Small fabrication shops weld flanges, pipe stubs and brackets at the bench. Turning such work by hand under the torch gives uneven seams, so they need a benchtop welding positioner: a turntable that rotates the work steadily beneath a fixed torch and tilts to bring the joint to a good angle.

The tilt is set once for each job and must stay where it is left. Rotation runs all day, both ways, and must hold the load when stopped or without power. Gas hoses and long pieces pass through the table's centre. The shop has spatter and grinding dust. Operators want a speed knob, a pedal connection and a contact that starts the welder.

It is a middle-priced product: cost matters, but a table that jerks or drops its load won't sell.

| Need | Target or limit |
|---|---|
| Volume | 300 a year |
| Payload, centre of mass 100 mm off axis and 100 mm above the face | 50 kg level; 30 kg at any tilt |
| Tilt | 0 to 90°; if moved by hand, at most 80 N |
| Rotation | endless, 0.5 to 5 rpm, 30 N·m |
| Welding return | 200 A, kept out of the bearings |
| Clear hole through the table's centre | at least 40 mm |
| Clamping | M12 bolts on circles from 130 to 230 mm |
| Chuck to fit | 125 mm three-jaw, three M8 studs on a 108 mm circle |
| Face height when level | at most 480 mm above the bench |
| Bench space, swing included, leads excluded | 650 mm wide, 600 mm deep |
| Mass | at most 32 kg |
| Supply | 110 V, single phase |

The designer's answer:

**What the load does at each angle**

With the table upright, 30 kg at 100 mm off the axis asks 30 × 9.81 × 0.1 = 29 N·m of the rotation drive. That is the 30 N·m in the brief.

Tilt depends on how far the table face stands from the tilt axis. A layout with the axis through the work's centre of mass would balance it, but needs arms rising past the table on both sides, and these block wide work. I put the axis below the table, with the face 97 mm above it. The load then sits 197 mm up and 100 mm out, a radius of 221 mm, so the worst moment is 30 × 9.81 × 0.221 = 65 N·m, at about 63° of tilt. Level, 50 kg gives 49 N·m. The table's own weight, less the motor hanging on the other side, adds roughly 5 N·m. I size the tilt for 70.

**Holding the tilt**

A friction clamp is the cheap answer. At 50 mm radius and a friction of 0.15 it must squeeze with 70 / (0.15 × 0.05) = 9.3 kN, and the load falls when someone loosens it. A motor would be idle after one move per job. So I use a handwheel and a worm that can't be driven backwards.

The worm has one start, normal module 2.5 and 30 mm pitch diameter, which gives a 4.8° lead angle. It locks if friction exceeds tan 4.8° × cos 20° = 0.08. A two-start worm would halve the turning but needs 0.16, which greased teeth don't promise. The wheel has 64-tooth pitch, so 90° takes 16 turns. At its 80.3 mm pitch radius, 70 N·m makes 870 N of tooth force. With friction at 0.1, the worm needs about 2.5 N·m, and its bushes and preload another 0.7. At the handle's 53 mm radius that is 60 N.

A friction of 0.1 locks the teeth with little to spare, so the worm shaft has a hand clamp as well. If the teeth gave no friction at all, it would have to hold 70 / 64 = 1.1 N·m. An M6 star-grip screw, tapped through the rear block and its bush, presses a brass tip on the 20 mm journal. With friction at 0.1 under the tip and in the bush opposite, that takes 1.1 / (2 × 0.1 × 0.01) = 550 N, or about 0.7 N·m at the grip.

Only half the wheel carries teeth. A full one, 83.5 mm in radius, would pass 0.5 mm under the table's rim. It is grey iron, running against a hardened and polished C45 worm. Its teeth are hobbed as helical ones and lapped in with the worm. The 870 N thrust goes into a needle bearing at the rear block, which stands on an 80 mm sole because the worm lies 26.5 mm off the side plate. A disc spring takes out the end float. Dowel sleeves round the block screws sit in holes bored together with the trunnion seat after welding, so the 95.3 mm centre distance doesn't depend on the weld.

**Turning the table and keeping its middle open**

A gearmotor on the table's axis would be simplest, but it closes the centre hole. I use a hollow spindle with a 45 mm bore and set the motor beside it. The spindle runs in two sealed 6011 bearings, 50 mm apart. Upright, the payload loads the upper one with 294 × (157.5 + 50) / 50 = 1.2 kN. The table adds about 0.2 kN and the gear's tooth force at 30 N·m up to 0.7 kN. That is light for this size: the bore chose the bearing.

The motor is rated for 120 W at 1800 rpm on 24 V. A 90:1 gearhead and a 21 to 84 tooth pair make 360:1, hence 5 rpm. For 30 N·m at the table the gearhead delivers 7.5 N·m, against its 20 N·m rating. The drive is rated at 40 N·m, with 75 N·m at the current limit. A 0.5 N·m spring brake in the motor holds 0.5 × 360 = 180 N·m at the table, before losses, when power is off.

The motor hangs below the cradle and its far corner swings at 203 mm radius. With the tilt axis 328 mm above the bench, the motor clears the tie rod below it by about 26 mm when the table is level, and the level face stands at 425 mm. That swing also rules out a control box under the table, so the box hangs outside the left plate.

**The table and the welding current**

Three 13 mm slots let M12 bolts sit on circles from 117 to 263 mm. Outside the slots the rim needs an unbroken ring for the current brush, and that brings the table to 360 mm. It is C45, 13 mm thick at the rim and 10 mm inside a 290 mm recess. Under the recess I keep 19 mm free for an M12 nut, washer and bolt end, above both the gear guard and the brush holder. Three clear holes on 108 mm take the chuck's studs.

The copper-graphite brush is 25 mm square, pressed up by a spring with 23 N when new and about 12 N after 20 mm of wear. Two 12.5 mm² braids carry 200 A at 8 A/mm² to a bolt that also takes the welder's return cable. The holder stands on phenolic laminate with sleeved screws, so the return path doesn't run through cradle and bearings.

**Frame, cradle and making 300 a year**

This volume doesn't repay steel dies. The side plates and the cradle are laser-cut S235, folded where needed and welded; the feet are sawn square tube. The seats in the cradle and the right side plate are machined after welding. The cradle has 6.35 mm plates where bearings and trunnions sit and 2.28 mm walls between. The side plates are 3.42 mm channels leaning 20° forward. Level with the upright table's lower edge, their front edge is then about 76 mm behind the table's underside; vertical plates would leave 15 mm.

The trunnions are 25 mm C45 journals in bronze bushes with 12 mm lands, which forgive a slightly slanted weldment. Shims set the end float. Handwheel and sector are sand cast; shafts, bosses and the aluminium spindle housing are turned. The control box is folded 0.91 mm sheet.

I buy the gearmotor, bearings, switches, connectors and an enclosed 24 V, 4.5 A supply. The drive board limits the motor to 3.7 A and the brake takes 0.25 A, so the supply has something left. Only 24 V goes to the motor. Its cable has four cores and hangs in a loop long enough for the upright table, then runs in conduit to the box. It has no earth core, so welding current can't stray into one.

**Putting it together**

The spindle is built on the bench, flange down, and bolted into the cradle, followed by gearmotor, pinion, guard, pan and brush. The side frames close over the trunnions. The worm is lifted into mesh, its blocks are sleeved and screwed, and the clamp screw goes in from outside the plate. Table and control box come last. For service, the pan is held by four screws, and the brush leaves with its holder.

**Check against the brief**

- Payload: the sizing above covers 50 kg level and 30 kg at any tilt for tilt drive, spindle bearings and motor. The strength of sector teeth, trunnions and welds has still to be worked out; a loaded machine is to be tested.
- Tilt: 0 to 90° met, with stops half a degree beyond each end. Hand force is about 60 N by calculation. Locking by the teeth alone rests on friction above 0.08. With 0.1 expected that is thin: to be tested with greased, run-in teeth. Once tightened, the clamp on the worm shaft holds the load by itself, by calculation: to be tested too.
- Rotation: endless travel met, and the brake holds the load without power. Motor and gears are sized for 30 N·m. 5 rpm isn't shown: the board gives the motor at most 22 V, so its loaded speed must be worked out from its curve, and the gear ratio changed if it falls short. Steady running from 0.5 to 5 rpm is to be tested: there is no encoder, and the control program that holds speed from the motor's back EMF is still to be written. With the table upright, an off-axis load also crosses the gear play twice a turn; if that jerks, the gears need less play. For running all day, motor heat and gearhead life have to be worked out.
- Welding return: 200 A to be tested for brush heating. Keeping it out of the bearings: missed. The table isn't insulated from the frame, so the return cable must be on its bolt before an arc is struck. If it's forgotten, 200 A can take the bearings and the earth wire, so table and work must be insulated from the spindle and from the table's screws, whose heads lie 0.3 mm under the face, with a 1.5 mm liner in the bore. How to fix the table then has to be worked out: 2 mm of insulation above and below the 5 mm heads would leave 10 − 5 − 2 × 2 = 1 mm of its web.
- Centre hole: met, 45 mm, and 42 mm with the liner. Hoses can bend away below it, but long straight pieces are limited: around 13° and 39° of tilt a tie rod stands in line with the hole, and near level the bench does. This stays open: the buyer must say which lengths and angles are needed, and the rods may have to move.
- Clamping circles: met, 117 to 263 mm. Chuck: met, three 9 mm holes on 108 mm.
- Face height: met, 425 mm.
- Bench space: met, 570 mm wide over box and handwheel, and 497 mm deep over the table's swing.
- Mass: missed. My weight estimate is 36.5 kg against 32. The table alone is about 8.4 kg, and I keep its thickness. Question to the buyer: is that acceptable, or is an aluminium table worth its cost? It saves 8.4 × (1 − 2.7 / 7.85) = 5.5 kg. That makes 31.0 kg, with 1.0 kg left for a steel brush ring and the parts still to be drawn: whether that is enough must be added up first.
- Spatter and dust: spindle bearings are sealed and the spur gears guarded. How to keep grit off the brush track and out of the unsealed control box has to be worked out.
- Supply: met, the power supply takes 85 to 264 V. Speed knob, pedal socket and welder contact are fitted and wired, but they work through the same unwritten program: to be tested.
- Volume: the processes suit 300 a year. Cost: not costed; parts and labour must be priced before release.

One more hazard remains. The worm mesh is open, so grit reaches its grease and it needs wiping. It can also draw fingers in, so it needs a sheet cover. A tray under the worm isn't enough. Over each bearing block the wheel's rim runs into a wedge that narrows to 0.8 mm, and with the table upright a gap of about 9 mm opens between the wheel's end and the front block. The cover's shape has to be worked out so that it closes these too, where cradle and blocks pass 1.5 mm apart.

A caught sleeve needs a quicker stop than a small toggle gives. So a latching emergency button with a 40 mm head sits on the box front, below the speed knob. It breaks both mains lines ahead of the power supply, and the brake drops. Releasing it mustn't start the table again, which rests on the unwritten program: to be tested.

The model that follows has neither the insulation nor the cover yet. Next:

1. Work out and draw insulation and cover: both hold up release.
2. Add their weight and get the buyer's answer on mass: only the table and the tests on it wait for it.
3. Write the control program, settle the other open points and run the tests named above: release waits for these too.

design.py (build123d, millimetres) builds the pieces and their assembly, and ends with product, the parts list, where each made piece names the folder of its shop programs. Its other words: bodies: what moves as one, the first standing still; joins: how the copies of a body hold; joints: a tree, each at 0 in the pose drawn; holds_by: the pair that keeps a setting, or hand, or load; stops: copies that meet at the end of a range; couples: gears, screws, belts and cables; cables: drawn only; order: each copy with the way it comes from, and how far; show: about six seconds of the product at work; carries: the load of its use; yearly: how many are made in a year; spec: the ratings, loads, sizes and flows of such a product; drives: what moves each axis; tools: tool points with their payload. Part 1 of 3:

FILE: design.py
"""Benchtop welding positioner, 50 kg: a motor turns the table, a handwheel tilts it."""

import functools
from math import acos, asin, cos, degrees, pi, radians, sin, tan

from build123d import *


# Axes. x runs along the trunnions, y to the rear.
AXIS_Z = 328
TILT, TILT_RANGE = 27, 90
TABLE_TURN = -34
LEAN = 20  # the side plates lean forward, so that the upright table hangs clear

# Feet
FOOT_X, FOOT_FRONT, FOOT_LENGTH = 190, -171, 464
TUBE, TUBE_WALL, TUBE_R, MITRE = 41.275, 1.9, 4, 45
PAD_LENGTH, PAD_WIDTH, PAD_T = 56, 40, 3.04
BENCH_HOLE, BENCH_HOLE_IN = 11, 20  # for M10 bench bolts
FOOT_TOP = PAD_T + TUBE

# Side plates: u runs square to the leaning edges and v along them, both from the trunnion
PLATE_X, PLATE_T = 176.5, 3.42
PLATE_FRONT, PLATE_REAR, PLATE_RISE = -69, 131, 58
NOSE_U, NOSE_V, NOSE_R = -7, 6, 22
FLANGE_H, FLANGE_R, TOE = 23, 15, 8
PLATE_OUT = PLATE_X + PLATE_T
ROD_D, ROD_Z, ROD_YS, ROD_THREAD = 15.875, 100, (54, 183), 19

# Trunnions
BOSS_D, BOSS_T, BOSS_SPIGOT, BOSS_REACH = 80, 13, 40, 6.5
INDEX_R, INDEX_D, INDEX_ANGLE = 35.5, 3, 180 - LEAN
JOURNAL, PLAY, PRESS = 25, 0.09, 0.05  # pressing a bush in takes half of its play
BUSH_OD, BUSH_FLANGE, BUSH_LENGTH, THRUST_T, END_FLOAT = 30, 40, 19, 2.5, 0.1
BUSH_LAND, BUSH_RELIEF = 12, 1  # each bush bears on a short land, which takes 0.2 degrees of slant
HUB_CIRCLE, DOWEL = 54, 6
TRUNNION_FLANGE, TRUNNION_SEAT, TRUNNION_PILOT, PILOT_LENGTH = 68, 36, 30, 5
RIGHT_FLANGE_T, LEFT_FLANGE_T, LEFT_COUNTERBORE = 8, 10, 6.2
END_THREAD = 16
SHIM_D, SHIM_T = 35, 0.5  # DIN 988, chosen from 0.1 to 1 to suit the welded frame
SHOULDER_X = PLATE_OUT - BOSS_REACH - THRUST_T - END_FLOAT - SHIM_T
DIAL_X = PLATE_OUT + BOSS_T + 0.5
DIAL_D, DIAL_T, CAP_D, CAP_T = 65, 1.9, 65, 1.9
TICK_FROM, TICK_TO, TICK_STEP, TICK_R, TICK_SHORT, TICK_LONG = -45, 120, 5, 31, 4, 7

# Tilt worm: one start, right hand, lead angle 4.8 degrees, so that it locks itself
WORM_MODULE, WORM_PD, SECTOR_TEETH, WORM_BACKLASH = 2.5, 30, 64, 0.15
PRESSURE_ANGLE = 20
LEAD_ANGLE = degrees(asin(WORM_MODULE / WORM_PD))
AXIAL_MODULE = WORM_MODULE / cos(radians(LEAD_ANGLE))
WORM_LEAD = pi * AXIAL_MODULE
WORM_OD, WORM_ROOT = WORM_PD + 2 * WORM_MODULE, WORM_PD - 2.5 * WORM_MODULE
SECTOR_R = AXIAL_MODULE * SECTOR_TEETH / 2
WORM_X, WORM_V = 150, -(SECTOR_R + WORM_PD / 2)
WORM_LENGTH, WORM_NECK, WORM_JOURNAL, WORM_STEM = 42, 23.5, 20, 18.5
SECTOR_T, SECTOR_OD, SECTOR_HUB, SECTOR_BOSS, SECTOR_DRAFT, CAST_R = 18, 167, 39, 68, 2, 3
POCKET_IN, POCKET_OUT, POCKET_SPAN, POCKET_ANGLE, POCKET_R, SECTOR_WEB = 42, 66, 68, 41, 5, 5
THROAT_R = WORM_PD / 2 - WORM_MODULE
BLOCK_U, BLOCK_T, BLOCK_W, BLOCK_NOSE, BLOCK_CHAMFER, BLOCK_PITCH, BLOCK_THREAD = 50, 24, 40, 22, 11, 26, 12.5
LOCATOR_D, LOCATOR_BORE, LOCATOR_LENGTH, LOCATOR_SEAT = 10, 8.2, 6, 3  # a dowel sleeve round each screw fixes the blocks' line and the centres
WORM_BUSH_OD, WORM_BUSH_FLANGE, WORM_BUSH_LENGTH, THRUST_BUSH_LENGTH = 28, 34, 26, 23
SOLE_LENGTH, SOLE_T, FRONT_GAP = 80, 7.5, 1.5  # the rear block takes the thrust both ways, on a long sole
RACE_D, RACE_T, NEEDLE_D = 35, 2.75, 2  # AXK 2035 between two LS 2035: the overhanging table pushes the worm rearward onto it
DISC_ID, DISC_OD, DISC_T, DISC_FITTED, DISC_SQUEEZE = 20.4, 34.6, 0.4, 0.45, 0.2  # its 120 N leave no float and drag with 0.2 N m, five times the handle's weight
WORM_NUT_D, WORM_NUT_T, WORM_NUT_PITCH, THREAD_SPARE = 32, 11, 1, 2
FRONT_SHOULDER = BLOCK_U - BLOCK_T / 2 - THRUST_T - FRONT_GAP
WORM_SHOULDER = BLOCK_U - BLOCK_T / 2 - 2 * RACE_T - NEEDLE_D
WORM_END = BLOCK_U - BLOCK_T / 2 + WORM_BUSH_LENGTH
RING_U = BLOCK_U + BLOCK_T / 2 + THRUST_T
WORM_NUT_U = RING_U + RACE_T + DISC_FITTED
WORM_NUT_THREAD = (WORM_NUT_U - THREAD_SPARE, WORM_NUT_U + WORM_NUT_T + THREAD_SPARE)
CENTRE_HOLE = 6
CLAMP_D, CLAMP_LENGTH, CLAMP_TIP_D, CLAMP_TIP, CLAMP_GAP = 6, 30, 4, 2, 0.3  # a star-grip screw in the rear block clamps the worm's journal; it is drawn loose
CLAMP_GRIP, CLAMP_GRIP_H, CLAMP_HUB = 32, 20, 12
CLAMP_X = WORM_X + WORM_JOURNAL / 2 + CLAMP_GAP + CLAMP_TIP + CLAMP_LENGTH

# Handwheel with three spokes and a revolving handle
WHEEL_U, WHEEL_D, RIM_IN, RIM_W, RIM_R = 177, 125, 99, 14, 3
WHEEL_HUB, HUB_FRONT, HUB_REAR, WHEEL_BORE = 32, 18, 10, 16
SPOKES, SPOKE_ROOT, SPOKE_TIP, SPOKE_T, SPOKE_FILLET, DRAFT = 3, 20, 14, 8, 2, 3
HANDLE_R, HANDLE_BOSS, HANDLE_ANGLE = 53, 17, 105
GRIP_D, GRIP_NECK, GRIP_LENGTH, HANDLE_PIN, HANDLE_THREAD = 18, 15, 56, 12, 13.5
PIN_HEAD, PIN_HEAD_T, PIN_SLOT = 15, 4, 2
HANDLE_RELIEF, PIN_RELIEF_D = 2.5, 6.2
KEY_W, KEY_LENGTH, KEY_DEPTH, KEY_ROOM = 5, 20, 3, 2.3  # DIN 6885
WHEEL_THREAD = 14

# Cradle, about the tilt axis, with z along the spindle
CRADLE_LEFT, CRADLE_RIGHT, CRADLE_Y, CRADLE_TOP, CRADLE_BOTTOM = -158, 126, 76, 40, -47
DECK_T, WALL_T = 6.35, 2.28
DECK_UNDER = CRADLE_TOP - DECK_T
FACING, TRUNNION_BAND, HOUSING_SPOT, GEARHEAD_SPOT, SPOT_R = 0.5, 72, 126, 96, 16  # the seats are faced after welding
HOUSING_SEAT, GEARHEAD_SEAT = CRADLE_TOP - FACING, DECK_UNDER + FACING
SECTOR_REACH = WORM_X - CRADLE_RIGHT - RIGHT_FLANGE_T
PAN_T, PAN_Z, PAN_RIM, PAN_GAP = 1.21, -59, -12, 0.3
PAN_SCREWS, PAN_SCREW_Z = (84, -39), -20
SPARE_HOLES = ((84, 14), (41, 14), (41, -20))
PAN_MOTOR_HOLE, PAN_SPINDLE_HOLE = 98, 48
STOP_D, STOP_LENGTH = 32, 9.5
LUG_REACH, LUG_LENGTH, LUG_H = 15.875, 28, 12.7
OVERRUN = 0.5  # degrees past level and past upright, so that both are reached whatever the welding leaves
STOP_OFFSET = (STOP_D / 2 - CRADLE_BOTTOM) / (cos(radians(OVERRUN)) - sin(radians(OVERRUN)))

# Table
TABLE_D, TABLE_TOP, TABLE_T, TABLE_BORE = 360, 97, 13, 45
GROOVES, GROOVE_DEPTH = (100, 200, 300), 0.7
SLOTS, SLOT_IN, SLOT_OUT, SLOT_W = 3, 52, 138, 13
CHUCK_CIRCLE, CHUCK_ANGLE = 108, -70  # clear holes for the three M8 studs of a 125 chuck, K11-125; their nuts go on from the side
FIXTURE_CIRCLE, FIXTURE_ANGLE = 132, -30  # three tapped M8
TABLE_CIRCLE, TABLE_SCREW_ANGLE, TABLE_COUNTERBORE = 75, 45, 5.3
RECESS_D, WEB_T = 290, 10  # one flat face under the slots and chuck holes, inside the brush's track
TABLE_UNDER, WEB_UNDER = TABLE_TOP - TABLE_T, TABLE_TOP - WEB_T
BOLT_ROOM = 19  # under the web, for an M12 nut, its washer and the bolt's end

# Spindle and its bearings, 6011-2RS
BEARING_ID, BEARING_OD, BEARING_W, BEARING_SPAN, INNER_RING = 55, 90, 18, 50, 67
SPIGOT_D, SPIGOT_H, SPINDLE_FLANGE, SPINDLE_FLANGE_T, GEAR_SEAT = 56, 3, 90, 12, 60
NUT_D, NUT_T, NUT_PITCH, THREAD_RELIEF, WAIST_D, SPACER_LAND = 75, 13, 2, 4, 54.5, 3
HOUSING_D, HOUSING_BODY, HOUSING_FLANGE, HOUSING_FLANGE_T, HOUSING_CIRCLE, HOUSING_SHOULDER = 100, 98, 124, 9, 112, 83
SPACER_ID, SPACER_OD, GEAR_SPACER_T = 55.2, 62, 4
HOUSING_TOP = HOUSING_SEAT + HOUSING_FLANGE_T
UPPER_BEARING = HOUSING_TOP - BEARING_W
LOWER_BEARING = UPPER_BEARING - BEARING_SPAN
SPINDLE_END = LOWER_BEARING - NUT_T - 2

# Spur pair and gearmotor: 1800 rpm / 90 / 4 = 5 rpm
MODULE, GEAR_TEETH, PINION_TEETH, BACKLASH, GEARHEAD_RATIO, MOTOR_RPM = 1.5, 84, 21, 0.1, 90, 1800
GEAR_W, GEAR_HUB, GEAR_HOLES, GEAR_HOLE_D, GEAR_HOLE_R = 12, 74, 6, 16, 48
GEAR_KEY_W, GEAR_KEY_H, GEAR_KEY_LENGTH, GEAR_KEY_DEPTH = 8, 7, 18, 4  # DIN 6885, a small size as the spindle is hollow
PINION_W, PINION_HUB, PINION_BOTTOM, PINION_ANGLE, SET_SCREW_Z = 14, 24, 42, 169, 47
GEAR_TOP = WEB_UNDER - SPINDLE_FLANGE_T
GEAR_BOTTOM = HOUSING_TOP + GEAR_SPACER_T
GEAR_KEY_Z = (GEAR_TOP + GEAR_BOTTOM) / 2
TEETH_TOP = GEAR_BOTTOM + GEAR_W
PINION_TOP = TEETH_TOP + (PINION_W - GEAR_W) / 2
CENTRES = MODULE * (GEAR_TEETH + PINION_TEETH) / 2
PINION_X, PINION_Y = CENTRES * cos(radians(PINION_ANGLE)), CENTRES * sin(radians(PINION_ANGLE))
GEARHEAD, GEARHEAD_LENGTH, GEARHEAD_OFFSET, GEARHEAD_CIRCLE, GEARHEAD_PILOT = 90, 65, 18, 104, 36
OUTPUT_D, OUTPUT_LENGTH, OUTPUT_SHOULDER, OUTPUT_KEY_Z = 15, 32, 18, 19.5
MOTOR_D, MOTOR_FLANGE_T, MOTOR_END, END_CAP_D, END_CAP_LENGTH = 86, 9, -228, 90, 30
BRUSH_CAP_D, BRUSH_CAP_R, MOTOR_OUTLET_Z, MOTOR_OUTLET_R = 18, 48, -170, 47
BRUSH_CAP_Z, CAP_SEAM, SEAM_W, CAP_SCREW_ANGLE, CAP_SCREW_D, CAP_SCREW_T = 13, 23, 0.8, 40, 6, 2
GEARHEAD_TURN = PINION_ANGLE - 180
MOTOR_X, MOTOR_Y = (v * (CENTRES + GEARHEAD_OFFSET) / CENTRES for v in (PINION_X, PINION_Y))
GUARD_T, GUARD_LEFT, GUARD_RIGHT, GUARD_Y, GUARD_TAB, GUARD_SCREW_Y = 0.76, -99, 67, 67, 14, 45
GUARD_TOP = WEB_UNDER - BOLT_ROOM

# Welding-current brush on the cradle's front wall
BRUSH_X, BRUSH, BRUSH_LENGTH, BRUSH_CORNER, BRUSH_PLAY = -123, 25, 64, 5, 0.15
INSULATOR_T, BRUSH_PLATE_T, BOLT_RELIEF = 3, 12.7, 12
GUIDE_W, GUIDE_WALL, GUIDE_Z, GUIDE_R, GUIDE_PITCH, GUIDE_THREAD, GUIDE_SCREW_Z = 45, 3, 44, 5, 35, 9, 17
GUIDE_H = WEB_UNDER - BOLT_ROOM - GUIDE_Z  # bolts at the slots' outer ends pass over the holder
BRAID_D, BRAID_Z, NOTCH_W, NOTCH_H = 6, 7, 13, 10  # the braids, in their sleeves, rise into a notch of the guide, so that the brush follows 24 of wear
BRUSH_PLATE_BOTTOM, EAR_X, EAR_Z = -46, -55, (-33, 22)
BRUSH_SCREWS, EARTH_BOLT = ((-67, 8), (-92, 8)), (-69, -20)
SLEEVE_D, SLEEVE_FLANGE, SLEEVE_FLANGE_T = 9, 13, 2
LUG_T, RETURN_SPRING_T = 2, 2  # the welder's return lug takes the place of a spacer as thick; the bolt clamps with no lug or one up to 4 thick
SEAT_T, SEAT_W, SEAT_Z, SEAT_LEG, SEAT_REACH, SEAT_PITCH, SEAT_SCREW_Z = 1.9, 42, -44, 22, 28, 30, -30
SPRING_D, SPRING_WIRE, SPRING_FREE, SPRING_COILS = 20, 1.4, 96, 9
SPRING_CAP_D, SPRING_CAP_T, SPRING_SPIGOT, PEG_D, PEG_LENGTH = 21, 4, 5, 6, 1.8
BRUSH_FACE = -CRADLE_Y - INSULATOR_T - BRUSH_PLATE_T
BRUSH_Y = BRUSH_FACE - GUIDE_WALL - BRUSH / 2 - BRUSH_PLAY
SPRING_FITTED = TABLE_UNDER - BRUSH_LENGTH - SEAT_Z - 2 * SPRING_CAP_T

# Control box
BOX_LEFT, BOX_RIGHT, BOX_FRONT, BOX_REAR, BOX_BOTTOM, BOX_TOP = -354, -240, -52, 218, 54, 286
BOX_T, BOX_LIP, HOOD, HOOD_FOOT, PANEL_T, PANEL_MARGIN = 0.91, 13, 17, 3, 0.91, 2
BOX_X = (BOX_LEFT + BOX_RIGHT) / 2
CONTROL_PITCH, UPPER_ROW, LOWER_ROW, KNOB_Z = 66, 259, 214, 169
LAMP_AT, POWER_AT = (BOX_X - CONTROL_PITCH / 2, UPPER_ROW), (BOX_X + CONTROL_PITCH / 2, UPPER_ROW)
MODE_AT, DIRECTION_AT = (BOX_X - CONTROL_PITCH / 2, LOWER_ROW), (BOX_X + CONTROL_PITCH / 2, LOWER_ROW)
KNOB_AT = (BOX_X, KNOB_Z)
EMERGENCY_AT, EMERGENCY_BUSH, EMERGENCY_RING, EMERGENCY_RING_T = (BOX_X, 117), 22, 60, 1
TOGGLE_BUSH, SMALL_BUSH, SOCKET_BUSH, PANEL_PLAY = 12, 10, 16, 0.3
FRONT_HOLES = [*((p, TOGGLE_BUSH) for p in (POWER_AT, MODE_AT, DIRECTION_AT)), (LAMP_AT, SMALL_BUSH), (KNOB_AT, SMALL_BUSH), (EMERGENCY_AT, EMERGENCY_BUSH)]
PEDAL_AT, MOTOR_AT, WELDER_AT = ((-264, z) for z in (170, 135, 100))
FUSE_AT, INLET_AT, EARTH_AT = (-300, 242), (-310, 92), (-256, 71)
EARTH_LUG_T, EARTH_WASHER_T = 0.8, 0.5  # a serrated washer, DIN 6798 A, locks the earth stud's nut
INLET_CUT, INLET_PITCH = (27.5, 20), 40  # IEC 60320 C14
COVER_TOP_YS, COVER_REAR_ZS, COVER_UNDER_YS, COVER_SIDE_ZS = (-35, 200), (212, 122), (-20, 180), (240, 100)
TAPPING_D, TAPPING_PILOT = 3.5, 2.6
STANDOFF_D, STANDOFF_THREAD, STANDOFF_FLATS, FLATS_LENGTH = 15.875, 12, 14, 12
STANDOFFS = ((57, 136), (165, 136), (90, 260))
STANDOFF_LENGTH = -BOX_RIGHT - PLATE_OUT
BOARD_AT, BOARD_SIZE, BOARD_PITCH, BOARD_T, PILLAR = (32, 200), (92, 70), (80, 58), 1.6, 10
POWER_PITCH, SIGNAL_PITCH, RELAY_PLUG_PITCH = 3.96, 2.5, 2  # JST VH, XH and PH: no lead fits another's socket
BOARD_PLUGS = {  # middle, pins and pitch
    "supply": ((-27, 27), 2, POWER_PITCH), "motor": ((-10, 27), 4, POWER_PITCH), "relay": ((16, 28), 2, RELAY_PLUG_PITCH), "pedal": ((28, 28), 2, SIGNAL_PITCH),
    "speed": ((0, -28), 3, SIGNAL_PITCH), "toggles": ((23, -28), 6, SIGNAL_PITCH)}
FILTER_AT, FILTER_PITCH, RELAY_AT, RELAY_PITCH = (152, 225), 56, (-300, 145), 38
SUPPLY_AT, SUPPLY_SIZE, SUPPLY_PITCH, SUPPLY_THREAD = (-291.5, 25), (97, 129, 30), 78, 6

COARSE = {3: 0.5, 4: 0.7, 5: 0.8, 6: 1, 8: 1.25}
TAP_DRILL = {3: 2.5, 4: 3.3, 5: 4.2, 6: 5, 8: 6.8}
CLEARANCE = {3: 3.4, 4: 4.5, 5: 5.5, 6: 6.6, 8: 9}
CLINCH = {4: (5.4, 7.9, 2), 6: (8.7, 11, 4)}
WASHER_T = 1.6
BELOW = (Align.CENTER, Align.CENTER, Align.MAX)
ABOVE = (Align.CENTER, Align.CENTER, Align.MIN)
X, Y, Z = Vector(1, 0, 0), Vector(0, 1, 0), Vector(0, 0, 1)


# ---------------------------------------------------------------- places

def facing(origin, z_dir, x_dir=None):
    return Plane(origin, x_dir=x_dir, z_dir=z_dir).location


def outward(side, x, y=0, z=0):
    """A place x from the middle on the right (1) or left (-1), whose own z points outward and whose own y points up."""
    return facing((side * x, y, z), X * side, Y * side)


def front(x, y, z):
    return facing((x, y, z), -Y, X)


def rear(x, y, z):
    return facing((x, y, z), Y, -X)


def leaning(y, z):
    """u and v of a point on a side plate."""
    c, s = cos(radians(LEAN)), sin(radians(LEAN))
    return y * c + (z - AXIS_Z) * s, (z - AXIS_Z) * c - y * s


def polar(r, angle):
    return r * cos(radians(angle)), r * sin(radians(angle))


def circle_of(d, count, start=45):
    return [polar(d / 2, start + k * 360 / count) for k in range(count)]


FLIP = Rot(180, 0, 0)
LEANING = Pos(0, 0, AXIS_Z) * Rot(LEAN, 0, 0)
CRADLE = Pos(0, 0, AXIS_Z) * Rot(TILT, 0, 0)
TABLE = CRADLE * Rot(0, 0, TABLE_TURN)
WORM = LEANING * Pos(WORM_X, 0, WORM_V) * Rot(-90, 0, 0) * Rot(0, 0, HANDLE_ANGLE)
WHEEL = WORM * Pos(0, 0, WHEEL_U)
GEARMOTOR = CRADLE * Pos(PINION_X, PINION_Y, GEARHEAD_SEAT) * Rot(0, 0, GEARHEAD_TURN)
PINION_TURN = PINION_ANGLE + 180 + 180 / PINION_TEETH - (TABLE_TURN - PINION_ANGLE) * GEAR_TEETH / PINION_TEETH
PINION = CRADLE * Pos(PINION_X, PINION_Y, 0) * Rot(0, 0, PINION_TURN)
BOARD = facing((BOX_RIGHT - BOX_T - PILLAR, *BOARD_AT), -X, Z)
FILTER = facing((BOX_RIGHT - BOX_T, *FILTER_AT), -X, -Y)
SUPPLY = Pos(*SUPPLY_AT, BOX_BOTTOM + BOX_T)
RELAY = Pos(*RELAY_AT, BOX_BOTTOM + BOX_T)
EARTH_LUG = front(EARTH_AT[0], BOX_REAR - BOX_T, EARTH_AT[1]) * Rot(0, 0, 180)
BRUSH_LUG = CRADLE * front(EARTH_BOLT[0], BRUSH_FACE, EARTH_BOLT[1]) * Rot(0, 0, 200)
BRUSH_PLACE = CRADLE * Pos(BRUSH_X, BRUSH_Y, TABLE_UNDER - BRUSH_LENGTH)

HUB_HOLES, DOWEL_HOLES = circle_of(HUB_CIRCLE, 4), circle_of(HUB_CIRCLE, 2, 0)
HOUSING_HOLES = circle_of(HOUSING_CIRCLE, 4, 45 + GEARHEAD_TURN)
TABLE_HOLES = circle_of(TABLE_CIRCLE, 4, TABLE_SCREW_ANGLE)
CHUCK_HOLES, FIXTURE_HOLES = circle_of(CHUCK_CIRCLE, SLOTS, CHUCK_ANGLE), circle_of(FIXTURE_CIRCLE, SLOTS, FIXTURE_ANGLE)
GEARHEAD_HOLES = [(x - GEARHEAD_OFFSET, y) for x, y in circle_of(GEARHEAD_CIRCLE, 4)]
DECK_MOTOR_HOLES = [(MOTOR_X + x, MOTOR_Y + y) for x, y in circle_of(GEARHEAD_CIRCLE, 4, 45 + GEARHEAD_TURN)]
GUARD_HOLES = [(x, s * GUARD_SCREW_Y) for x in (GUARD_LEFT - GUARD_TAB / 2 - 1, GUARD_RIGHT + GUARD_TAB / 2 + 1) for s in (1, -1)]
BLOCK_HOLES = [(s * BLOCK_U, WORM_V + k * BLOCK_PITCH / 2) for s in (1, -1) for k in (1, -1)]
BOARD_HOLES = [(a * BOARD_PITCH[0] / 2, b * BOARD_PITCH[1] / 2) for a in (1, -1) for b in (1, -1)]
GUIDE_HOLES = [(BRUSH_X + s * GUIDE_PITCH / 2, GUIDE_Z + GUIDE_SCREW_Z) for s in (1, -1)]
SEAT_HOLES = [(BRUSH_X + s * SEAT_PITCH / 2, SEAT_SCREW_Z) for s in (1, -1)]
FILTER_HOLES, RELAY_HOLES, SUPPLY_HOLES = circle_of(FILTER_PITCH, 2, 0), circle_of(RELAY_PITCH, 2, 0), circle_of(SUPPLY_PITCH, 2, 90)
STOP_AT = (STOP_OFFSET, AXIS_Z - STOP_OFFSET)


# ---------------------------------------------------------------- shared features

def half_section(*corners):
    """The half section of a round piece about z. Corners are (diameter, z), or (diameter, z, chamfer)."""
    spots, points = [Vector(c[0] / 2, c[1]) for c in corners], []
    for k, (corner, spot) in enumerate(zip(corners, spots)):
        if len(corner) == 3:
            points += [spot + (other - spot).normalized() * corner[2] for other in (spots[k - 1], spots[(k + 1) % len(spots)])]
        else:
            points.append(spot)
    with BuildSketch(Plane.XZ) as section:
        Polygon(*points, align=None)
    return section.sketch


def ring(inside, outside, bottom, top, edge=0.4):
    return half_section((inside, bottom, edge), (outside, bottom, edge), (outside, top, edge), (inside, top, edge))


def drill_depth(size, depth):
    """How deep the full diameter of a tap drill goes for a blind thread."""
    return depth + 2 * COARSE[size]


def blind_thread(size, depth):
    """The room of a blind tapped hole with its mouth at z = 0."""
    core, drilled = TAP_DRILL[size], drill_depth(size, depth)
    with BuildPart() as hole:
        revolve(half_section((0, 0), (size, 0), (size, -depth), (core, -depth), (core, -drilled), (0, -drilled - core / 2 / tan(radians(59)))), Axis.Z)
    return hole.part


def slab(xs, ys, zs):
    """A box between two values on each axis."""
    return Solid.make_box(*(abs(b - a) for a, b in (xs, ys, zs)), Plane((min(xs), min(ys), min(zs))))


def bend(centre, first, second, length, t):
    """A quarter bend in sheet t thick, of inside radius t, between two directions from its centre."""
    with BuildSketch(Plane(centre, x_dir=first, z_dir=first.cross(second))) as section:
        Circle(2 * t)
        Circle(t, mode=Mode.SUBTRACT)
        Rectangle(3 * t, 3 * t, align=(Align.MIN, Align.MIN), mode=Mode.INTERSECT)
    face = section.sketch.face()
    axis = first.cross(second) * length
    return Solid.extrude(face.moved(Location(axis * -0.5)), axis)


def tooth_gap(module, teeth, backlash):
    """The gap between two involute teeth, about +x."""
    r, angle = module * teeth / 2, radians(PRESSURE_ANGLE)
    base, root, tip = r * cos(angle), r - 1.25 * module, r + 1.5 * module

    def half(radius):
        a = acos(min(base / radius, 1))
        return degrees((pi * module / 2 + backlash) / (2 * r) + tan(a) - a - tan(angle) + angle)

    start = max(base, root)
    radii = [start + (tip - start) * (k / 5) ** 1.5 for k in range(6)]
    with BuildSketch() as gap:
        with BuildLine():
            for s in (1, -1):
                Spline(*[polar(v, s * half(v)) for v in radii])
                if start > root:
                    Line(polar(root, s * half(root)), polar(start, s * half(start)))
            ThreePointArc(polar(root, -half(root)), (root, 0), polar(root, half(root)))
            Line(polar(tip, -half(tip)), polar(tip, half(tip)))
        make_face()
    return gap.sketch.face()


def tooth_gaps(teeth):
    """All gaps of a spur gear with a tooth on +x."""
    gap = tooth_gap(MODULE, teeth, BACKLASH)
    return [Rot(0, 0, (k + 0.5) * 360 / teeth) * gap for k in range(teeth)]


def key_seat(radius, z, length, width, depth):
    """The room of a round-ended key seat on the +x side of a shaft."""
    with BuildPart() as seat:
        with BuildSketch(Plane.YZ.offset(radius - depth)):
            with Locations((0, z)):
                SlotOverall(length, width, rotation=90)
        extrude(amount=depth + 1)
    return seat.part


# ---------------------------------------------------------------- frame

def make_foot():
    half, back = FOOT_LENGTH / 2, TUBE * tan(radians(MITRE))
    with BuildPart() as foot:
        with BuildSketch(Plane.XZ):
            RectangleRounded(TUBE, TUBE, TUBE_R)
            RectangleRounded(TUBE - 2 * TUBE_WALL, TUBE - 2 * TUBE_WALL, TUBE_R - TUBE_WALL, mode=Mode.SUBTRACT)
        extrude(amount=half, both=True)
        with BuildSketch(Plane.YZ):
            Polygon((-half, -TUBE / 2), (half, -TUBE / 2), (half - back, TUBE / 2), (back - half, TUBE / 2), align=None)
        extrude(amount=TUBE, both=True, mode=Mode.INTERSECT)
        with GridLocations(0, FOOT_LENGTH - 2 * BENCH_HOLE_IN, 1, 2):
            Hole(BENCH_HOLE / 2)
    return foot.part


def make_foot_pad():
    with BuildPart() as pad:
        with BuildSketch():
            with Locations((0, PAD_LENGTH / 2 - BENCH_HOLE_IN)):
                RectangleRounded(PAD_WIDTH, PAD_LENGTH, 2)
            Circle(BENCH_HOLE / 2, mode=Mode.SUBTRACT)
        extrude(amount=PAD_T)
    return pad.part


def side_plate(side, holes):
    """A leaning channel whose flanges point outward; holes are (u, v, diameter)."""
    def level(u, z):
        return (z - AXIS_Z - u * sin(radians(LEAN))) / cos(radians(LEAN))

    t, top = PLATE_T, AXIS_Z + PLATE_RISE
    fore, aft = PLATE_FRONT + 2 * t, PLATE_REAR - 2 * t
    flanges = [(fore, -1, level(PLATE_FRONT, FOOT_TOP), NOSE_V), (aft, 1, level(aft, FOOT_TOP), level(aft, top))]
    outline = [(fore, flanges[0][2]), (fore + TOE, level(fore + TOE, FOOT_TOP)), (aft, flanges[1][2]), (aft, flanges[1][3]), (NOSE_U, level(NOSE_U, top)), (fore, NOSE_V)]
    with BuildPart() as plate:
        with BuildSketch() as web:
            Polygon(*[(side * u, v) for u, v in outline[::side]], align=None)
            fillet(web.vertices().sort_by(Axis.Y)[-1], NOSE_R)
            with Locations(*HUB_HOLES):
                Circle(CLEARANCE[6] / 2, mode=Mode.SUBTRACT)
            for u, v, d in [*holes, *((*leaning(y, ROD_Z), CLEARANCE[8]) for y in ROD_YS)]:
                with Locations((side * u, v)):
                    Circle(d / 2, mode=Mode.SUBTRACT)
        extrude(amount=t)
        for u, way, low, high in flanges:
            add(bend((side * u, (low + high) / 2, 2 * t), -Z, X * side * way, high - low, t))
            with BuildSketch(Plane.YZ.offset(side * (u + way * 1.5 * t))) as flange:
                Polygon((low, 2 * t), (high, 2 * t), (high, FLANGE_H), (low, FLANGE_H), align=None)
                fillet(flange.vertices().sort_by_distance((high, FLANGE_H, 0))[0], FLANGE_R)
            extrude(amount=t / 2, both=True)
    return plate.part


def make_right_plate():
    """The seats of boss and dowel sleeves are bored together, after welding."""
    return side_plate(1, [(0, 0, BOSS_SPIGOT), *((u, v, LOCATOR_D) for u, v in BLOCK_HOLES), (BLOCK_U, WORM_V, CLEARANCE[6])])


def make_left_plate():
    return side_plate(-1, [(0, 0, BOSS_SPIGOT + 0.2), *((*leaning(*p), CLEARANCE[6]) for p in STANDOFFS), (*leaning(*STOP_AT), 8.2)])


def tapped_bar(d, length, size, depth):
    with BuildPart() as bar:
        revolve(half_section((0, 0), (d, 0, 0.5), (d, length, 0.5), (0, length)), Axis.Z)
        with Locations(FLIP, Pos(0, 0, length)):
            add(blind_thread(size, depth), mode=Mode.SUBTRACT)
    return bar.part


def make_tie_rod():
    return tapped_bar(ROD_D, 2 * PLATE_X, 8, ROD_THREAD)


def make_standoff():
    with BuildPart() as standoff:
        add(tapped_bar(STANDOFF_D, STANDOFF_LENGTH, 6, STANDOFF_THREAD))
        with Locations(*[(s * (STANDOFF_FLATS / 2 + 2), 0, STANDOFF_LENGTH / 2) for s in (1, -1)]):
            Box(4, STANDOFF_D, FLATS_LENGTH, mode=Mode.SUBTRACT)
    return standoff.part


def make_stop_pin():
    """Short and thick, so that it hardly bends the side plate; a lug of the cradle meets it at each end of the tilt."""
    with BuildPart() as pin:
        revolve(half_section((8, 0), (STOP_D, 0, 0.5), (STOP_D, STOP_LENGTH, 0.5), (8, STOP_LENGTH)), Axis.Z)
    return pin.part


def make_trunnion_boss():
    spigot = BOSS_SPIGOT - 0.02
    with BuildPart() as boss:
        revolve(half_section((BUSH_OD, -BOSS_REACH, 0.6), (spigot, -BOSS_REACH, 0.6), (spigot, 0), (BOSS_D, 0, 0.4), (BOSS_D, BOSS_T, 1.5), (BUSH_OD, BOSS_T, 0.4)), Axis.Z)
        with Locations(*HUB_HOLES):
            Hole(6 / 2)
        with Locations((*polar(INDEX_R, INDEX_ANGLE), BOSS_T)):  # the dot that the dial is read against
            Cone(0, INDEX_D / 2, INDEX_D / 2, align=BELOW, mode=Mode.SUBTRACT)
    return boss.part


def flanged_bush(bore, outside, flange, length):
    """Its flange takes the thrust; it is pressed in up to z = 0."""
    land = BUSH_LAND + 0.6 - THRUST_T
    with BuildPart() as bush:
        revolve(half_section((bore, -THRUST_T, 0.6), (flange, -THRUST_T, 0.3), (flange, 0), (outside + PRESS, 0), (outside + PRESS, length, 0.6),
                             (bore + BUSH_RELIEF, length, 0.5), (bore + BUSH_RELIEF, land + BUSH_RELIEF), (bore, land)), Axis.Z)
    return bush.part


def make_trunnion_bush():
    return flanged_bush(JOURNAL, BUSH_OD, BUSH_FLANGE, BUSH_LENGTH)


# ---------------------------------------------------------------- tilt drive

def make_worm_bush():
    return flanged_bush(WORM_JOURNAL, WORM_BUSH_OD, WORM_BUSH_FLANGE, WORM_BUSH_LENGTH)


def make_thrust_bush():
    """The clamp screw's hole is tapped through block and bush together, once the bush is pressed in."""
    with BuildPart() as bush:
        add(flanged_bush(WORM_JOURNAL, WORM_BUSH_OD, WORM_BUSH_FLANGE, THRUST_BUSH_LENGTH))
        with Locations(outward(1, WORM_BUSH_OD / 2 + 1, 0, BLOCK_T / 2)):
            Cylinder(CLAMP_D / 2, WORM_BUSH_OD / 2 + 1, align=BELOW, mode=Mode.SUBTRACT)
    return bush.part


def worm_block(sole=False):
    back = PLATE_X - WORM_X
    with BuildPart() as block:
        with BuildSketch() as outline:
            with Locations((-BLOCK_NOSE, 0)):
                Rectangle(BLOCK_NOSE + back, BLOCK_W, align=(Align.MIN, Align.CENTER))
            chamfer(outline.vertices().group_by(Axis.X)[0], BLOCK_CHAMFER)
            Circle(WORM_BUSH_OD / 2, mode=Mode.SUBTRACT)
        extrude(amount=BLOCK_T / 2, both=True)
        chamfer(block.edges().filter_by(GeomType.CIRCLE).sort_by(Axis.Z)[1 if sole else 0:], 0.6)
        if sole:
            add(slab((back - SOLE_T, back), (-BLOCK_W / 2, BLOCK_W / 2), (-SOLE_LENGTH / 2, SOLE_LENGTH / 2)))
        with Locations(*[outward(1, back, s * BLOCK_PITCH / 2) for s in (1, -1)]):
            add(blind_thread(8, BLOCK_THREAD), mode=Mode.SUBTRACT)
            Cylinder(LOCATOR_D / 2, LOCATOR_SEAT, align=BELOW, mode=Mode.SUBTRACT)
        if sole:  # tapped for the clamp screw
            with Locations(outward(1, back)):
                Cylinder(CLAMP_D / 2, back, align=BELOW, mode=Mode.SUBTRACT)
    return block.part


def make_worm_block():
    return worm_block()


def make_thrust_block():
    return worm_block(sole=True)


def worm_groove_start():
    """Where on +x the thread's groove lies, so that a tooth of the sector stands in it."""
    tooth = radians(TILT - LEAN) * SECTOR_R
    return (tooth - WORM_LEAD * (270 - HANDLE_ANGLE) / 360) % WORM_LEAD


WORM_GROOVE_ROOT = WORM_LEAD / 2 - 2.5 * WORM_MODULE * tan(radians(PRESSURE_ANGLE))
WHEEL_SEAT = (WHEEL_U - HUB_FRONT, WHEEL_U + HUB_REAR - 0.5)
WHEEL_KEY_Z = WHEEL_U + (HUB_REAR - HUB_FRONT) / 2


def worm_blank():
    journal, seat, half = WORM_JOURNAL - PLAY, WHEEL_BORE - 0.02, WORM_LENGTH / 2
    flank = (WORM_OD - WORM_NECK) / 2 * tan(radians(PRESSURE_ANGLE))
    with BuildPart() as blank:
        revolve(half_section(
            (0, CENTRE_HOLE / 2 / tan(radians(30)) - WORM_END), (CENTRE_HOLE, -WORM_END), (journal, -WORM_END, 0.8), (journal, -FRONT_SHOULDER), (WORM_NECK, -FRONT_SHOULDER),
            (WORM_NECK, -half - flank), (WORM_OD, -half), (WORM_OD, half), (WORM_NECK, half + flank), (WORM_NECK, WORM_SHOULDER), (journal, WORM_SHOULDER),
            (journal, WORM_NUT_THREAD[1]), (WORM_STEM, WORM_NUT_THREAD[1] + 1), (WORM_STEM, WHEEL_SEAT[0]), (seat, WHEEL_SEAT[0]), (seat, WHEEL_SEAT[1], 0.8), (0, WHEEL_SEAT[1])), Axis.Z)
    return blank.part


def make_worm():
    depth = (WORM_OD - WORM_ROOT) / 2 + 0.5
    mouth = WORM_GROOVE_ROOT / 2 + depth * tan(radians(PRESSURE_ANGLE))
    with BuildPart() as groove:
        sweep(half_section((WORM_ROOT, -WORM_GROOVE_ROOT / 2), (WORM_ROOT + 2 * depth, -mouth), (WORM_ROOT + 2 * depth, mouth), (WORM_ROOT, WORM_GROOVE_ROOT / 2)),
              Edge.make_helix(WORM_LEAD, WORM_LEAD, WORM_PD / 2), is_frenet=True)
    with BuildPart() as worm:
        add(worm_blank())
        for turn in range(-5, 4):
            with Locations((0, 0, worm_groove_start() + turn * WORM_LEAD)):
                add(groove.part, mode=Mode.SUBTRACT, clean=False)
        add(key_seat(WHEEL_BORE / 2, WHEEL_KEY_Z, KEY_LENGTH, KEY_W, KEY_DEPTH), mode=Mode.SUBTRACT)
        with Locations((0, 0, WHEEL_SEAT[1])):
            add(blind_thread(6, WHEEL_THREAD), mode=Mode.SUBTRACT)
    return worm.part


def sector_casting(stock=0.0):
    """Half a wheel on a full hub, as cast: its back is flat, its boss points to +z and its rim to -y; stock is left where it is machined."""
    lean, back, face, top = tan(radians(SECTOR_DRAFT)), -SECTOR_T / 2, SECTOR_T / 2, SECTOR_REACH + stock
    rim, grown = SECTOR_OD / 2 + stock + SECTOR_T * lean, stock * lean
    with BuildSketch() as pocket:
        Circle(POCKET_OUT)
        Circle(POCKET_IN, mode=Mode.SUBTRACT)
        Polygon((0, 0), polar(2 * POCKET_OUT, -POCKET_SPAN / 2), polar(2 * POCKET_OUT, POCKET_SPAN / 2), align=None, mode=Mode.INTERSECT)
        fillet(pocket.vertices().filter_by(lambda v: abs(v.Y) > 1), POCKET_R)
    with BuildPart() as casting:
        with BuildSketch(Plane.XY.offset(back - stock)) as outline:
            Circle(rim + grown)
            with Locations((0, grown)):
                Rectangle(4 * rim, 2 * rim, align=(Align.CENTER, Align.MAX), mode=Mode.INTERSECT)
            Circle(SECTOR_HUB + grown)
            fillet(outline.vertices().filter_by(lambda v: abs(v.X) < POCKET_IN and abs(v.Y) < 1), POCKET_R)
        extrude(amount=SECTOR_T + stock, taper=SECTOR_DRAFT)
        for s in (1, -1):
            with BuildSketch(Plane.XY.offset(face)):
                add(pocket.sketch, rotation=-90 + s * POCKET_ANGLE)
            extrude(amount=SECTOR_WEB - SECTOR_T, taper=SECTOR_DRAFT, mode=Mode.SUBTRACT)
        fillet(casting.edges().filter_by(lambda e: abs(e.center().Z - back - SECTOR_WEB) < 0.01), CAST_R)
        with Locations((0, 0, face)):
            Cone(SECTOR_BOSS / 2, SECTOR_BOSS / 2 - (top - face) * lean, top - face, align=ABOVE)
        fillet(casting.edges().filter_by(GeomType.CIRCLE).filter_by(lambda e: abs(e.radius - SECTOR_BOSS / 2) < 0.01), CAST_R)
    return casting.part


def sector_turned():
    """The round that the lathe leaves: bore, rim, and the throat that wraps the worm."""
    with BuildPart() as turned:
        revolve(half_section((TRUNNION_SEAT, -SECTOR_T / 2), (SECTOR_OD, -SECTOR_T / 2), (SECTOR_OD, SECTOR_REACH), (TRUNNION_SEAT, SECTOR_REACH, 0.6)), Axis.Z)
        Torus(-WORM_V, THROAT_R, mode=Mode.SUBTRACT)
    return turned.part


def make_sector():
    """Grey iron under a hard, polished worm."""
    gap = tooth_gap(AXIAL_MODULE, SECTOR_TEETH, WORM_BACKLASH).outer_wire()
    reach = SECTOR_T / 2 + 1
    twist = degrees(reach * tan(radians(LEAD_ANGLE)) / SECTOR_R)
    cut = Solid.make_loft([Pos(0, 0, s * reach) * Rot(0, 0, s * twist) * gap for s in (-1, 1)], ruled=True)
    with BuildPart() as sector:
        add(sector_casting())
        add(sector_turned(), mode=Mode.INTERSECT)
        with Locations(*HUB_HOLES):
            Hole(CLEARANCE[6] / 2)
        with Locations(*DOWEL_HOLES):
            Hole(DOWEL / 2)
        with PolarLocations(0, SECTOR_TEETH // 2, 180 + 180 / SECTOR_TEETH, 180):
            add(cut, mode=Mode.SUBTRACT)
    return sector.part


def wheel_casting(stock=0.0):
    """The handwheel as cast, parted at z = 0; stock is left on the faces that are turned."""
    lean = tan(radians(DRAFT))
    rim, front_face, rear_face = RIM_W / 2 + stock, HUB_FRONT + stock, HUB_REAR + stock
    outside, hub = WHEEL_D + 2 * stock + 2 * rim * lean, WHEEL_HUB + 2 * HUB_REAR * lean
    with BuildPart() as wheel:
        revolve(half_section((RIM_IN, 0), (RIM_IN + 2 * rim * lean, -rim), (outside - 2 * rim * lean, -rim), (outside, 0), (outside - 2 * rim * lean, rim), (RIM_IN + 2 * rim * lean, rim)), Axis.Z)
        revolve(half_section((0, -front_face), (hub - 2 * front_face * lean, -front_face), (hub, 0), (hub - 2 * rear_face * lean, rear_face), (0, rear_face)), Axis.Z)
        sections = []
        for r, width in ((WHEEL_HUB / 2 - 5, SPOKE_ROOT), (RIM_IN / 2 + 4, SPOKE_TIP)):
            with BuildSketch(Plane.YZ.offset(r), mode=Mode.PRIVATE) as section:
                edge = width / 2 - SPOKE_T / 2 * tan(radians(15))
                Polygon((width / 2, 0), (edge, SPOKE_T / 2), (-edge, SPOKE_T / 2), (-width / 2, 0), (-edge, -SPOKE_T / 2), (edge, -SPOKE_T / 2), align=None)
                fillet(section.vertices().filter_by(lambda v: abs(v.Y) > 1), 2.5)
            sections.append(section.sketch)
        spoke = loft(sections, mode=Mode.PRIVATE)
        with PolarLocations(0, SPOKES):
            add(spoke)
        fillet(wheel.edges().filter_by(lambda e: 0.01 < abs((e @ 0.5).Z) < SPOKE_T / 2 + 0.01 and max((e @ t).length for t in (0, 1)) < hub / 2 + 1), SPOKE_FILLET)
        with Locations((HANDLE_R, 0, 0), Pos(HANDLE_R, 0, 0) * FLIP):
            Cone(HANDLE_BOSS / 2, HANDLE_BOSS / 2 - rim * lean, rim, align=ABOVE)
    return wheel.part


def make_handwheel():
    with BuildSketch(Plane.XZ) as turned:
        Rectangle(WHEEL_D / 2, RIM_W, align=(Align.MIN, Align.CENTER))
        fillet(turned.vertices().group_by(Axis.X)[-1], RIM_R)
        with Locations((0, -HUB_FRONT)):
            Rectangle(WHEEL_HUB, HUB_FRONT + HUB_REAR, align=(Align.MIN, Align.MIN))
    with BuildPart() as wheel:
        add(wheel_casting())
        revolve(turned.sketch, Axis.Z, mode=Mode.INTERSECT)
        revolve(half_section((0, -HUB_FRONT), (WHEEL_BORE + 1.2, -HUB_FRONT), (WHEEL_BORE, 0.6 - HUB_FRONT), (WHEEL_BORE, HUB_REAR), (0, HUB_REAR)), Axis.Z, mode=Mode.SUBTRACT)
        add(slab((0, WHEEL_BORE / 2 + KEY_ROOM), (-KEY_W / 2, KEY_W / 2), (-HUB_FRONT, HUB_REAR)), mode=Mode.SUBTRACT)
        with Locations((HANDLE_R, 0)):
            Hole(8 / 2)
    return wheel.part


def make_handle_grip():
    with BuildPart() as grip:
        revolve(half_section((HANDLE_PIN + 0.2, 0), (GRIP_NECK, 0, 0.5), (GRIP_D, GRIP_LENGTH * 0.7), (GRIP_D, GRIP_LENGTH, 1.2), (HANDLE_PIN + 0.2, GRIP_LENGTH)), Axis.Z)
    return grip.part


PIN_NECK = GRIP_LENGTH + 0.4


def make_handle_pin():
    top = PIN_NECK + PIN_HEAD_T
    with BuildPart() as pin:
        revolve(half_section((0, -HANDLE_THREAD), (8, -HANDLE_THREAD, 0.9), (8, -HANDLE_RELIEF), (PIN_RELIEF_D, -HANDLE_RELIEF), (PIN_RELIEF_D, 0), (HANDLE_PIN, 0), (HANDLE_PIN, PIN_NECK), (PIN_HEAD, PIN_NECK), (PIN_HEAD, top, 1.2), (0, top)), Axis.Z)
        with Locations((0, 0, top)):
            Box(PIN_HEAD, PIN_SLOT, PIN_SLOT, align=BELOW, mode=Mode.SUBTRACT)
    return pin.part


def trunnion(face_x, flange_t, counterbore=0):
    """z = 0 lies on the cradle's end plate, face_x from the middle."""
    shoulder, end, journal = SHOULDER_X - face_x, DIAL_X - face_x, JOURNAL - PLAY
    pilot, seat = TRUNNION_PILOT - 0.02, TRUNNION_SEAT - 0.02
    with BuildPart() as stub:
        revolve(half_section((0, -PILOT_LENGTH), (pilot, -PILOT_LENGTH, 0.8), (pilot, 0), (TRUNNION_FLANGE, 0, 0.4), (TRUNNION_FLANGE, flange_t, 0.4), (seat, flange_t),
                             (seat, shoulder, 0.8), (journal, shoulder), (journal, end, 0.8), (0, end)), Axis.Z)
        with Locations(*[(*p, flange_t) for p in HUB_HOLES]):
            if counterbore:
                Cylinder(11 / 2, counterbore, align=BELOW, mode=Mode.SUBTRACT)
            Hole(CLEARANCE[6] / 2)
        with Locations(*DOWEL_HOLES):
            Hole(DOWEL / 2)
        with Locations((0, 0, end)):
            add(blind_thread(8, END_THREAD), mode=Mode.SUBTRACT)
    return stub.part


def make_right_trunnion():
    return trunnion(CRADLE_RIGHT, RIGHT_FLANGE_T)


def make_left_trunnion():
    return trunnion(-CRADLE_LEFT, LEFT_FLANGE_T, LEFT_COUNTERBORE)


def end_disc(d, t):
    with BuildPart() as disc:
        Cylinder(d / 2, t, align=ABOVE)
        Hole(8.2 / 2)
    return disc.part


def dial_ticks():
    """Angle from +x and length of each tick; every third is long."""
    return [(90 + a, TICK_SHORT if a % (3 * TICK_STEP) else TICK_LONG) for a in range(TICK_FROM, TICK_TO + 1, TICK_STEP)]


def make_dial():
    with BuildPart() as dial:
        add(end_disc(DIAL_D, DIAL_T))
        with BuildSketch(Plane.XY.offset(DIAL_T)):
            for angle, length in dial_ticks():
                with PolarLocations(TICK_R - length / 2, 1, angle):
                    Rectangle(length, 0.3)
        extrude(amount=-0.3, mode=Mode.SUBTRACT)
    return dial.part


def make_trunnion_cap():
    return end_disc(CAP_D, CAP_T)


# ---------------------------------------------------------------- cradle

INSIDE_X = (CRADLE_LEFT + DECK_T - FACING, CRADLE_RIGHT - DECK_T + FACING)
INSIDE_Y = CRADLE_Y - WALL_T


def make_cradle_deck():
    with BuildPart() as deck:
        add(slab((CRADLE_LEFT, CRADLE_RIGHT), (-CRADLE_Y, CRADLE_Y), (0, DECK_T)))
        with Locations((0, 0, DECK_T)):
            Cylinder(HOUSING_SPOT / 2, FACING, align=BELOW, mode=Mode.SUBTRACT)
        with BuildSketch():
            with Locations((MOTOR_X, MOTOR_Y)):
                RectangleRounded(GEARHEAD_SPOT, GEARHEAD_SPOT, SPOT_R, rotation=GEARHEAD_TURN)
        extrude(amount=FACING, mode=Mode.SUBTRACT)
        Hole(HOUSING_D / 2)
        chamfer(deck.edges(Select.LAST).filter_by(GeomType.CIRCLE).group_by(Axis.Z)[-1], 0.6)
        with Locations((PINION_X, PINION_Y)):
            Hole(GEARHEAD_PILOT / 2)
        chamfer(deck.edges(Select.LAST).filter_by(GeomType.CIRCLE).group_by(Axis.Z)[0], 0.6)
        with Locations(*HOUSING_HOLES):
            Hole(CLEARANCE[6] / 2)
        with Locations(*DECK_MOTOR_HOLES):
            Hole(6 / 2)
        with Locations(*GUARD_HOLES):
            Hole(4 / 2)
    return deck.part


def make_cradle_end():
    """z = 0 is the faced band that sets the trunnion square."""
    with BuildPart() as end:
        add(slab((-CRADLE_Y, CRADLE_Y), (CRADLE_BOTTOM, DECK_UNDER), (FACING - DECK_T, FACING)))
        add(slab((-TRUNNION_BAND / 2, TRUNNION_BAND / 2), (CRADLE_BOTTOM, DECK_UNDER), (0, FACING)), mode=Mode.SUBTRACT)
        Hole(TRUNNION_PILOT / 2)
        chamfer(end.edges().filter_by(GeomType.CIRCLE).group_by(Axis.Z)[-1], 0.6)
        with Locations(*HUB_HOLES):
            Hole(6 / 2)
        with Locations(*DOWEL_HOLES):
            Hole(DOWEL / 2)
    return end.part


def make_stop_lug():
    with BuildPart() as lug:
        Box(LUG_REACH, LUG_LENGTH, LUG_H)
    return lug.part


def cradle_wall(holes, d):
    with BuildPart() as wall:
        add(slab(INSIDE_X, (CRADLE_BOTTOM, DECK_UNDER), (0, WALL_T)))
        with Locations(*[(x, PAN_SCREW_Z) for x in PAN_SCREWS]):
            Hole(CLEARANCE[4] / 2)
        with Locations(*holes):
            Hole(d / 2)
    return wall.part


def make_front_wall():
    return cradle_wall(BRUSH_SCREWS, CLINCH[6][0])


def make_rear_wall():
    return cradle_wall(SPARE_HOLES, CLEARANCE[6])


def make_cradle_pan():
    t, (left, right) = PAN_T, (INSIDE_X[0] + PAN_GAP, INSIDE_X[1] - PAN_GAP)
    xs, half, knee = (left + 2 * t, right - 2 * t), INSIDE_Y - 2 * t, PAN_Z + 2 * t
    with BuildPart() as pan:
        add(slab(xs, (-half, half), (PAN_Z, PAN_Z + t)))
        for s in (1, -1):
            add(bend((sum(xs) / 2, s * half, knee), -Z, Y * s, xs[1] - xs[0], t))
            add(slab((left, right), (s * (INSIDE_Y - t), s * INSIDE_Y), (knee, PAN_RIM)))
        for x, s in zip(xs, (-1, 1)):
            add(bend((x, 0, knee), -Z, X * s, 2 * half, t))
            add(slab((x + s * t, x + s * 2 * t), (-half, half), (knee, CRADLE_BOTTOM + 2)))
        with Locations((MOTOR_X, MOTOR_Y, PAN_Z)):
            Cylinder(PAN_MOTOR_HOLE / 2, t, align=ABOVE, mode=Mode.SUBTRACT)
        Hole(PAN_SPINDLE_HOLE / 2)
        with Locations(*[front(x, 0, PAN_SCREW_Z) for x in PAN_SCREWS]):
            Hole(CLINCH[4][0] / 2)
    return pan.part


def make_gear_guard():
    t = GUARD_T
    xs, half, knee, heel = (GUARD_LEFT + 2 * t, GUARD_RIGHT - 2 * t), GUARD_Y - 2 * t, GUARD_TOP - 2 * t, CRADLE_TOP + 2 * t
    with BuildPart() as guard:
        add(slab(xs, (-half, half), (GUARD_TOP - t, GUARD_TOP)))
        for s in (1, -1):
            add(bend((sum(xs) / 2, s * half, knee), Z, Y * s, xs[1] - xs[0], t))
            add(slab(xs, (s * (GUARD_Y - t), s * GUARD_Y), (CRADLE_TOP + 0.5, knee)))
        for x, s in zip(xs, (-1, 1)):
            add(bend((x, 0, knee), Z, X * s, 2 * half, t))
            add(slab((x + s * t, x + s * 2 * t), (-half, half), (heel, knee)))
            add(bend((x + s * 3 * t, 0, heel), -Z, X * -s, 2 * half, t))
            add(slab((x + s * 3 * t, x + s * (2 * t + GUARD_TAB)), (-half, half), (CRADLE_TOP, CRADLE_TOP + t)))
        Hole(SPINDLE_FLANGE / 2 + 2)
        with Locations(*GUARD_HOLES):
            Hole(CLEARANCE[4] / 2)
    return guard.part


# ---------------------------------------------------------------- table drive

HOUSING_BORE = BEARING_OD - 0.02  # N7

def make_spindle_housing():
    """Each bearing lies against the middle shoulder; the locknut draws both onto it."""
    pilot, shoulder = HOUSING_D - 0.03, LOWER_BEARING + BEARING_W
    with BuildPart() as housing:
        revolve(half_section(
            (HOUSING_BORE, LOWER_BEARING, 0.8), (HOUSING_BODY, LOWER_BEARING, 1), (HOUSING_BODY, DECK_UNDER - 3), (pilot, DECK_UNDER - 1), (pilot, HOUSING_SEAT), (HOUSING_FLANGE, HOUSING_SEAT, 0.4),
            (HOUSING_FLANGE, HOUSING_TOP, 0.4), (HOUSING_BORE, HOUSING_TOP, 0.8), (HOUSING_BORE, UPPER_BEARING), (HOUSING_SHOULDER, UPPER_BEARING), (HOUSING_SHOULDER, shoulder), (HOUSING_BORE, shoulder)), Axis.Z)
        with Locations(*HOUSING_HOLES):
            Hole(6 / 2)
    return housing.part


def spacer(inside, outside, length):
    with BuildPart() as sleeve:
        revolve(ring(inside, outside, 0, length), Axis.Z)
    return sleeve.part


def make_inner_spacer():
    return spacer(SPACER_ID, SPACER_OD, BEARING_SPAN - BEARING_W)


def make_gear_spacer():
    return spacer(SPACER_ID, INNER_RING - 1, GEAR_SPACER_T)


SPINDLE_SEAT = BEARING_ID + 0.012  # k6
RELIEF_D = BEARING_ID - 1.5 * NUT_PITCH
WAIST = (LOWER_BEARING + BEARING_W + SPACER_LAND, UPPER_BEARING - SPACER_LAND)


def make_spindle():
    spigot, seat, top, relief = SPIGOT_D - 0.06, GEAR_SEAT - 0.02, WEB_UNDER + SPIGOT_H, LOWER_BEARING + 1
    with BuildPart() as spindle:
        revolve(half_section(
            (TABLE_BORE, SPINDLE_END, 0.5), (BEARING_ID, SPINDLE_END, 1.5), (BEARING_ID, relief - THREAD_RELIEF), (RELIEF_D, relief - THREAD_RELIEF), (RELIEF_D, relief),
            (SPINDLE_SEAT, relief), (SPINDLE_SEAT, WAIST[0]), (WAIST_D, WAIST[0]), (WAIST_D, WAIST[1]), (SPINDLE_SEAT, WAIST[1]),
            (SPINDLE_SEAT, GEAR_BOTTOM + 0.5), (seat, GEAR_BOTTOM + 0.5, 0.8), (seat, GEAR_TOP), (SPINDLE_FLANGE, GEAR_TOP, 0.5),
            (SPINDLE_FLANGE, WEB_UNDER, 0.5), (spigot, WEB_UNDER), (spigot, top, 0.8), (TABLE_BORE, top, 0.5)), Axis.Z)
        with Locations(*TABLE_HOLES):
            Hole(8 / 2)
        add(key_seat(GEAR_SEAT / 2, GEAR_KEY_Z, GEAR_KEY_LENGTH, GEAR_KEY_W, GEAR_KEY_DEPTH), mode=Mode.SUBTRACT)
    return spindle.part


GEAR_KEYWAY = GEAR_SEAT / 2 + GEAR_KEY_H - GEAR_KEY_DEPTH + 0.3


def gear_blank():
    tip = MODULE * (GEAR_TEETH + 2)
    with BuildPart() as blank:
        revolve(half_section((GEAR_SEAT, GEAR_BOTTOM, 0.4), (tip, GEAR_BOTTOM, 0.8), (tip, TEETH_TOP, 0.8), (GEAR_HUB, TEETH_TOP), (GEAR_HUB, GEAR_TOP, 0.5), (GEAR_SEAT, GEAR_TOP, 0.8)), Axis.Z)
    return blank.part


def make_table_gear():
    with BuildPart() as gear:
        add(gear_blank())
        extrude([Pos(0, 0, TEETH_TOP) * gap for gap in tooth_gaps(GEAR_TEETH)], GEAR_W, dir=-Z, mode=Mode.SUBTRACT)
        add(slab((0, GEAR_KEYWAY), (-GEAR_KEY_W / 2, GEAR_KEY_W / 2), (GEAR_BOTTOM, GEAR_TOP)), mode=Mode.SUBTRACT)
        with PolarLocations(GEAR_HOLE_R, GEAR_HOLES, 180 / GEAR_HOLES):
            Hole(GEAR_HOLE_D / 2)
    return gear.part


def pinion_blank():
    tip = MODULE * (PINION_TEETH + 2)
    with BuildPart() as blank:
        revolve(half_section((OUTPUT_D, PINION_BOTTOM, 0.5), (PINION_HUB, PINION_BOTTOM, 0.5), (PINION_HUB, PINION_TOP - PINION_W), (tip, PINION_TOP - PINION_W, 0.8), (tip, PINION_TOP, 0.8), (OUTPUT_D, PINION_TOP)), Axis.Z)
    return blank.part


def make_pinion():
    with BuildPart() as pinion:
        add(pinion_blank())
        extrude([Pos(0, 0, PINION_TOP) * gap for gap in tooth_gaps(PINION_TEETH)], PINION_W, dir=-Z, mode=Mode.SUBTRACT)
        add(slab((0, OUTPUT_D / 2 + KEY_ROOM), (-KEY_W / 2, KEY_W / 2), (PINION_BOTTOM, PINION_TOP)), mode=Mode.SUBTRACT)
        with Locations(outward(-1, 0, 0, SET_SCREW_Z)):
            Cylinder(4 / 2, PINION_HUB, align=ABOVE, mode=Mode.SUBTRACT)
    return pinion.part
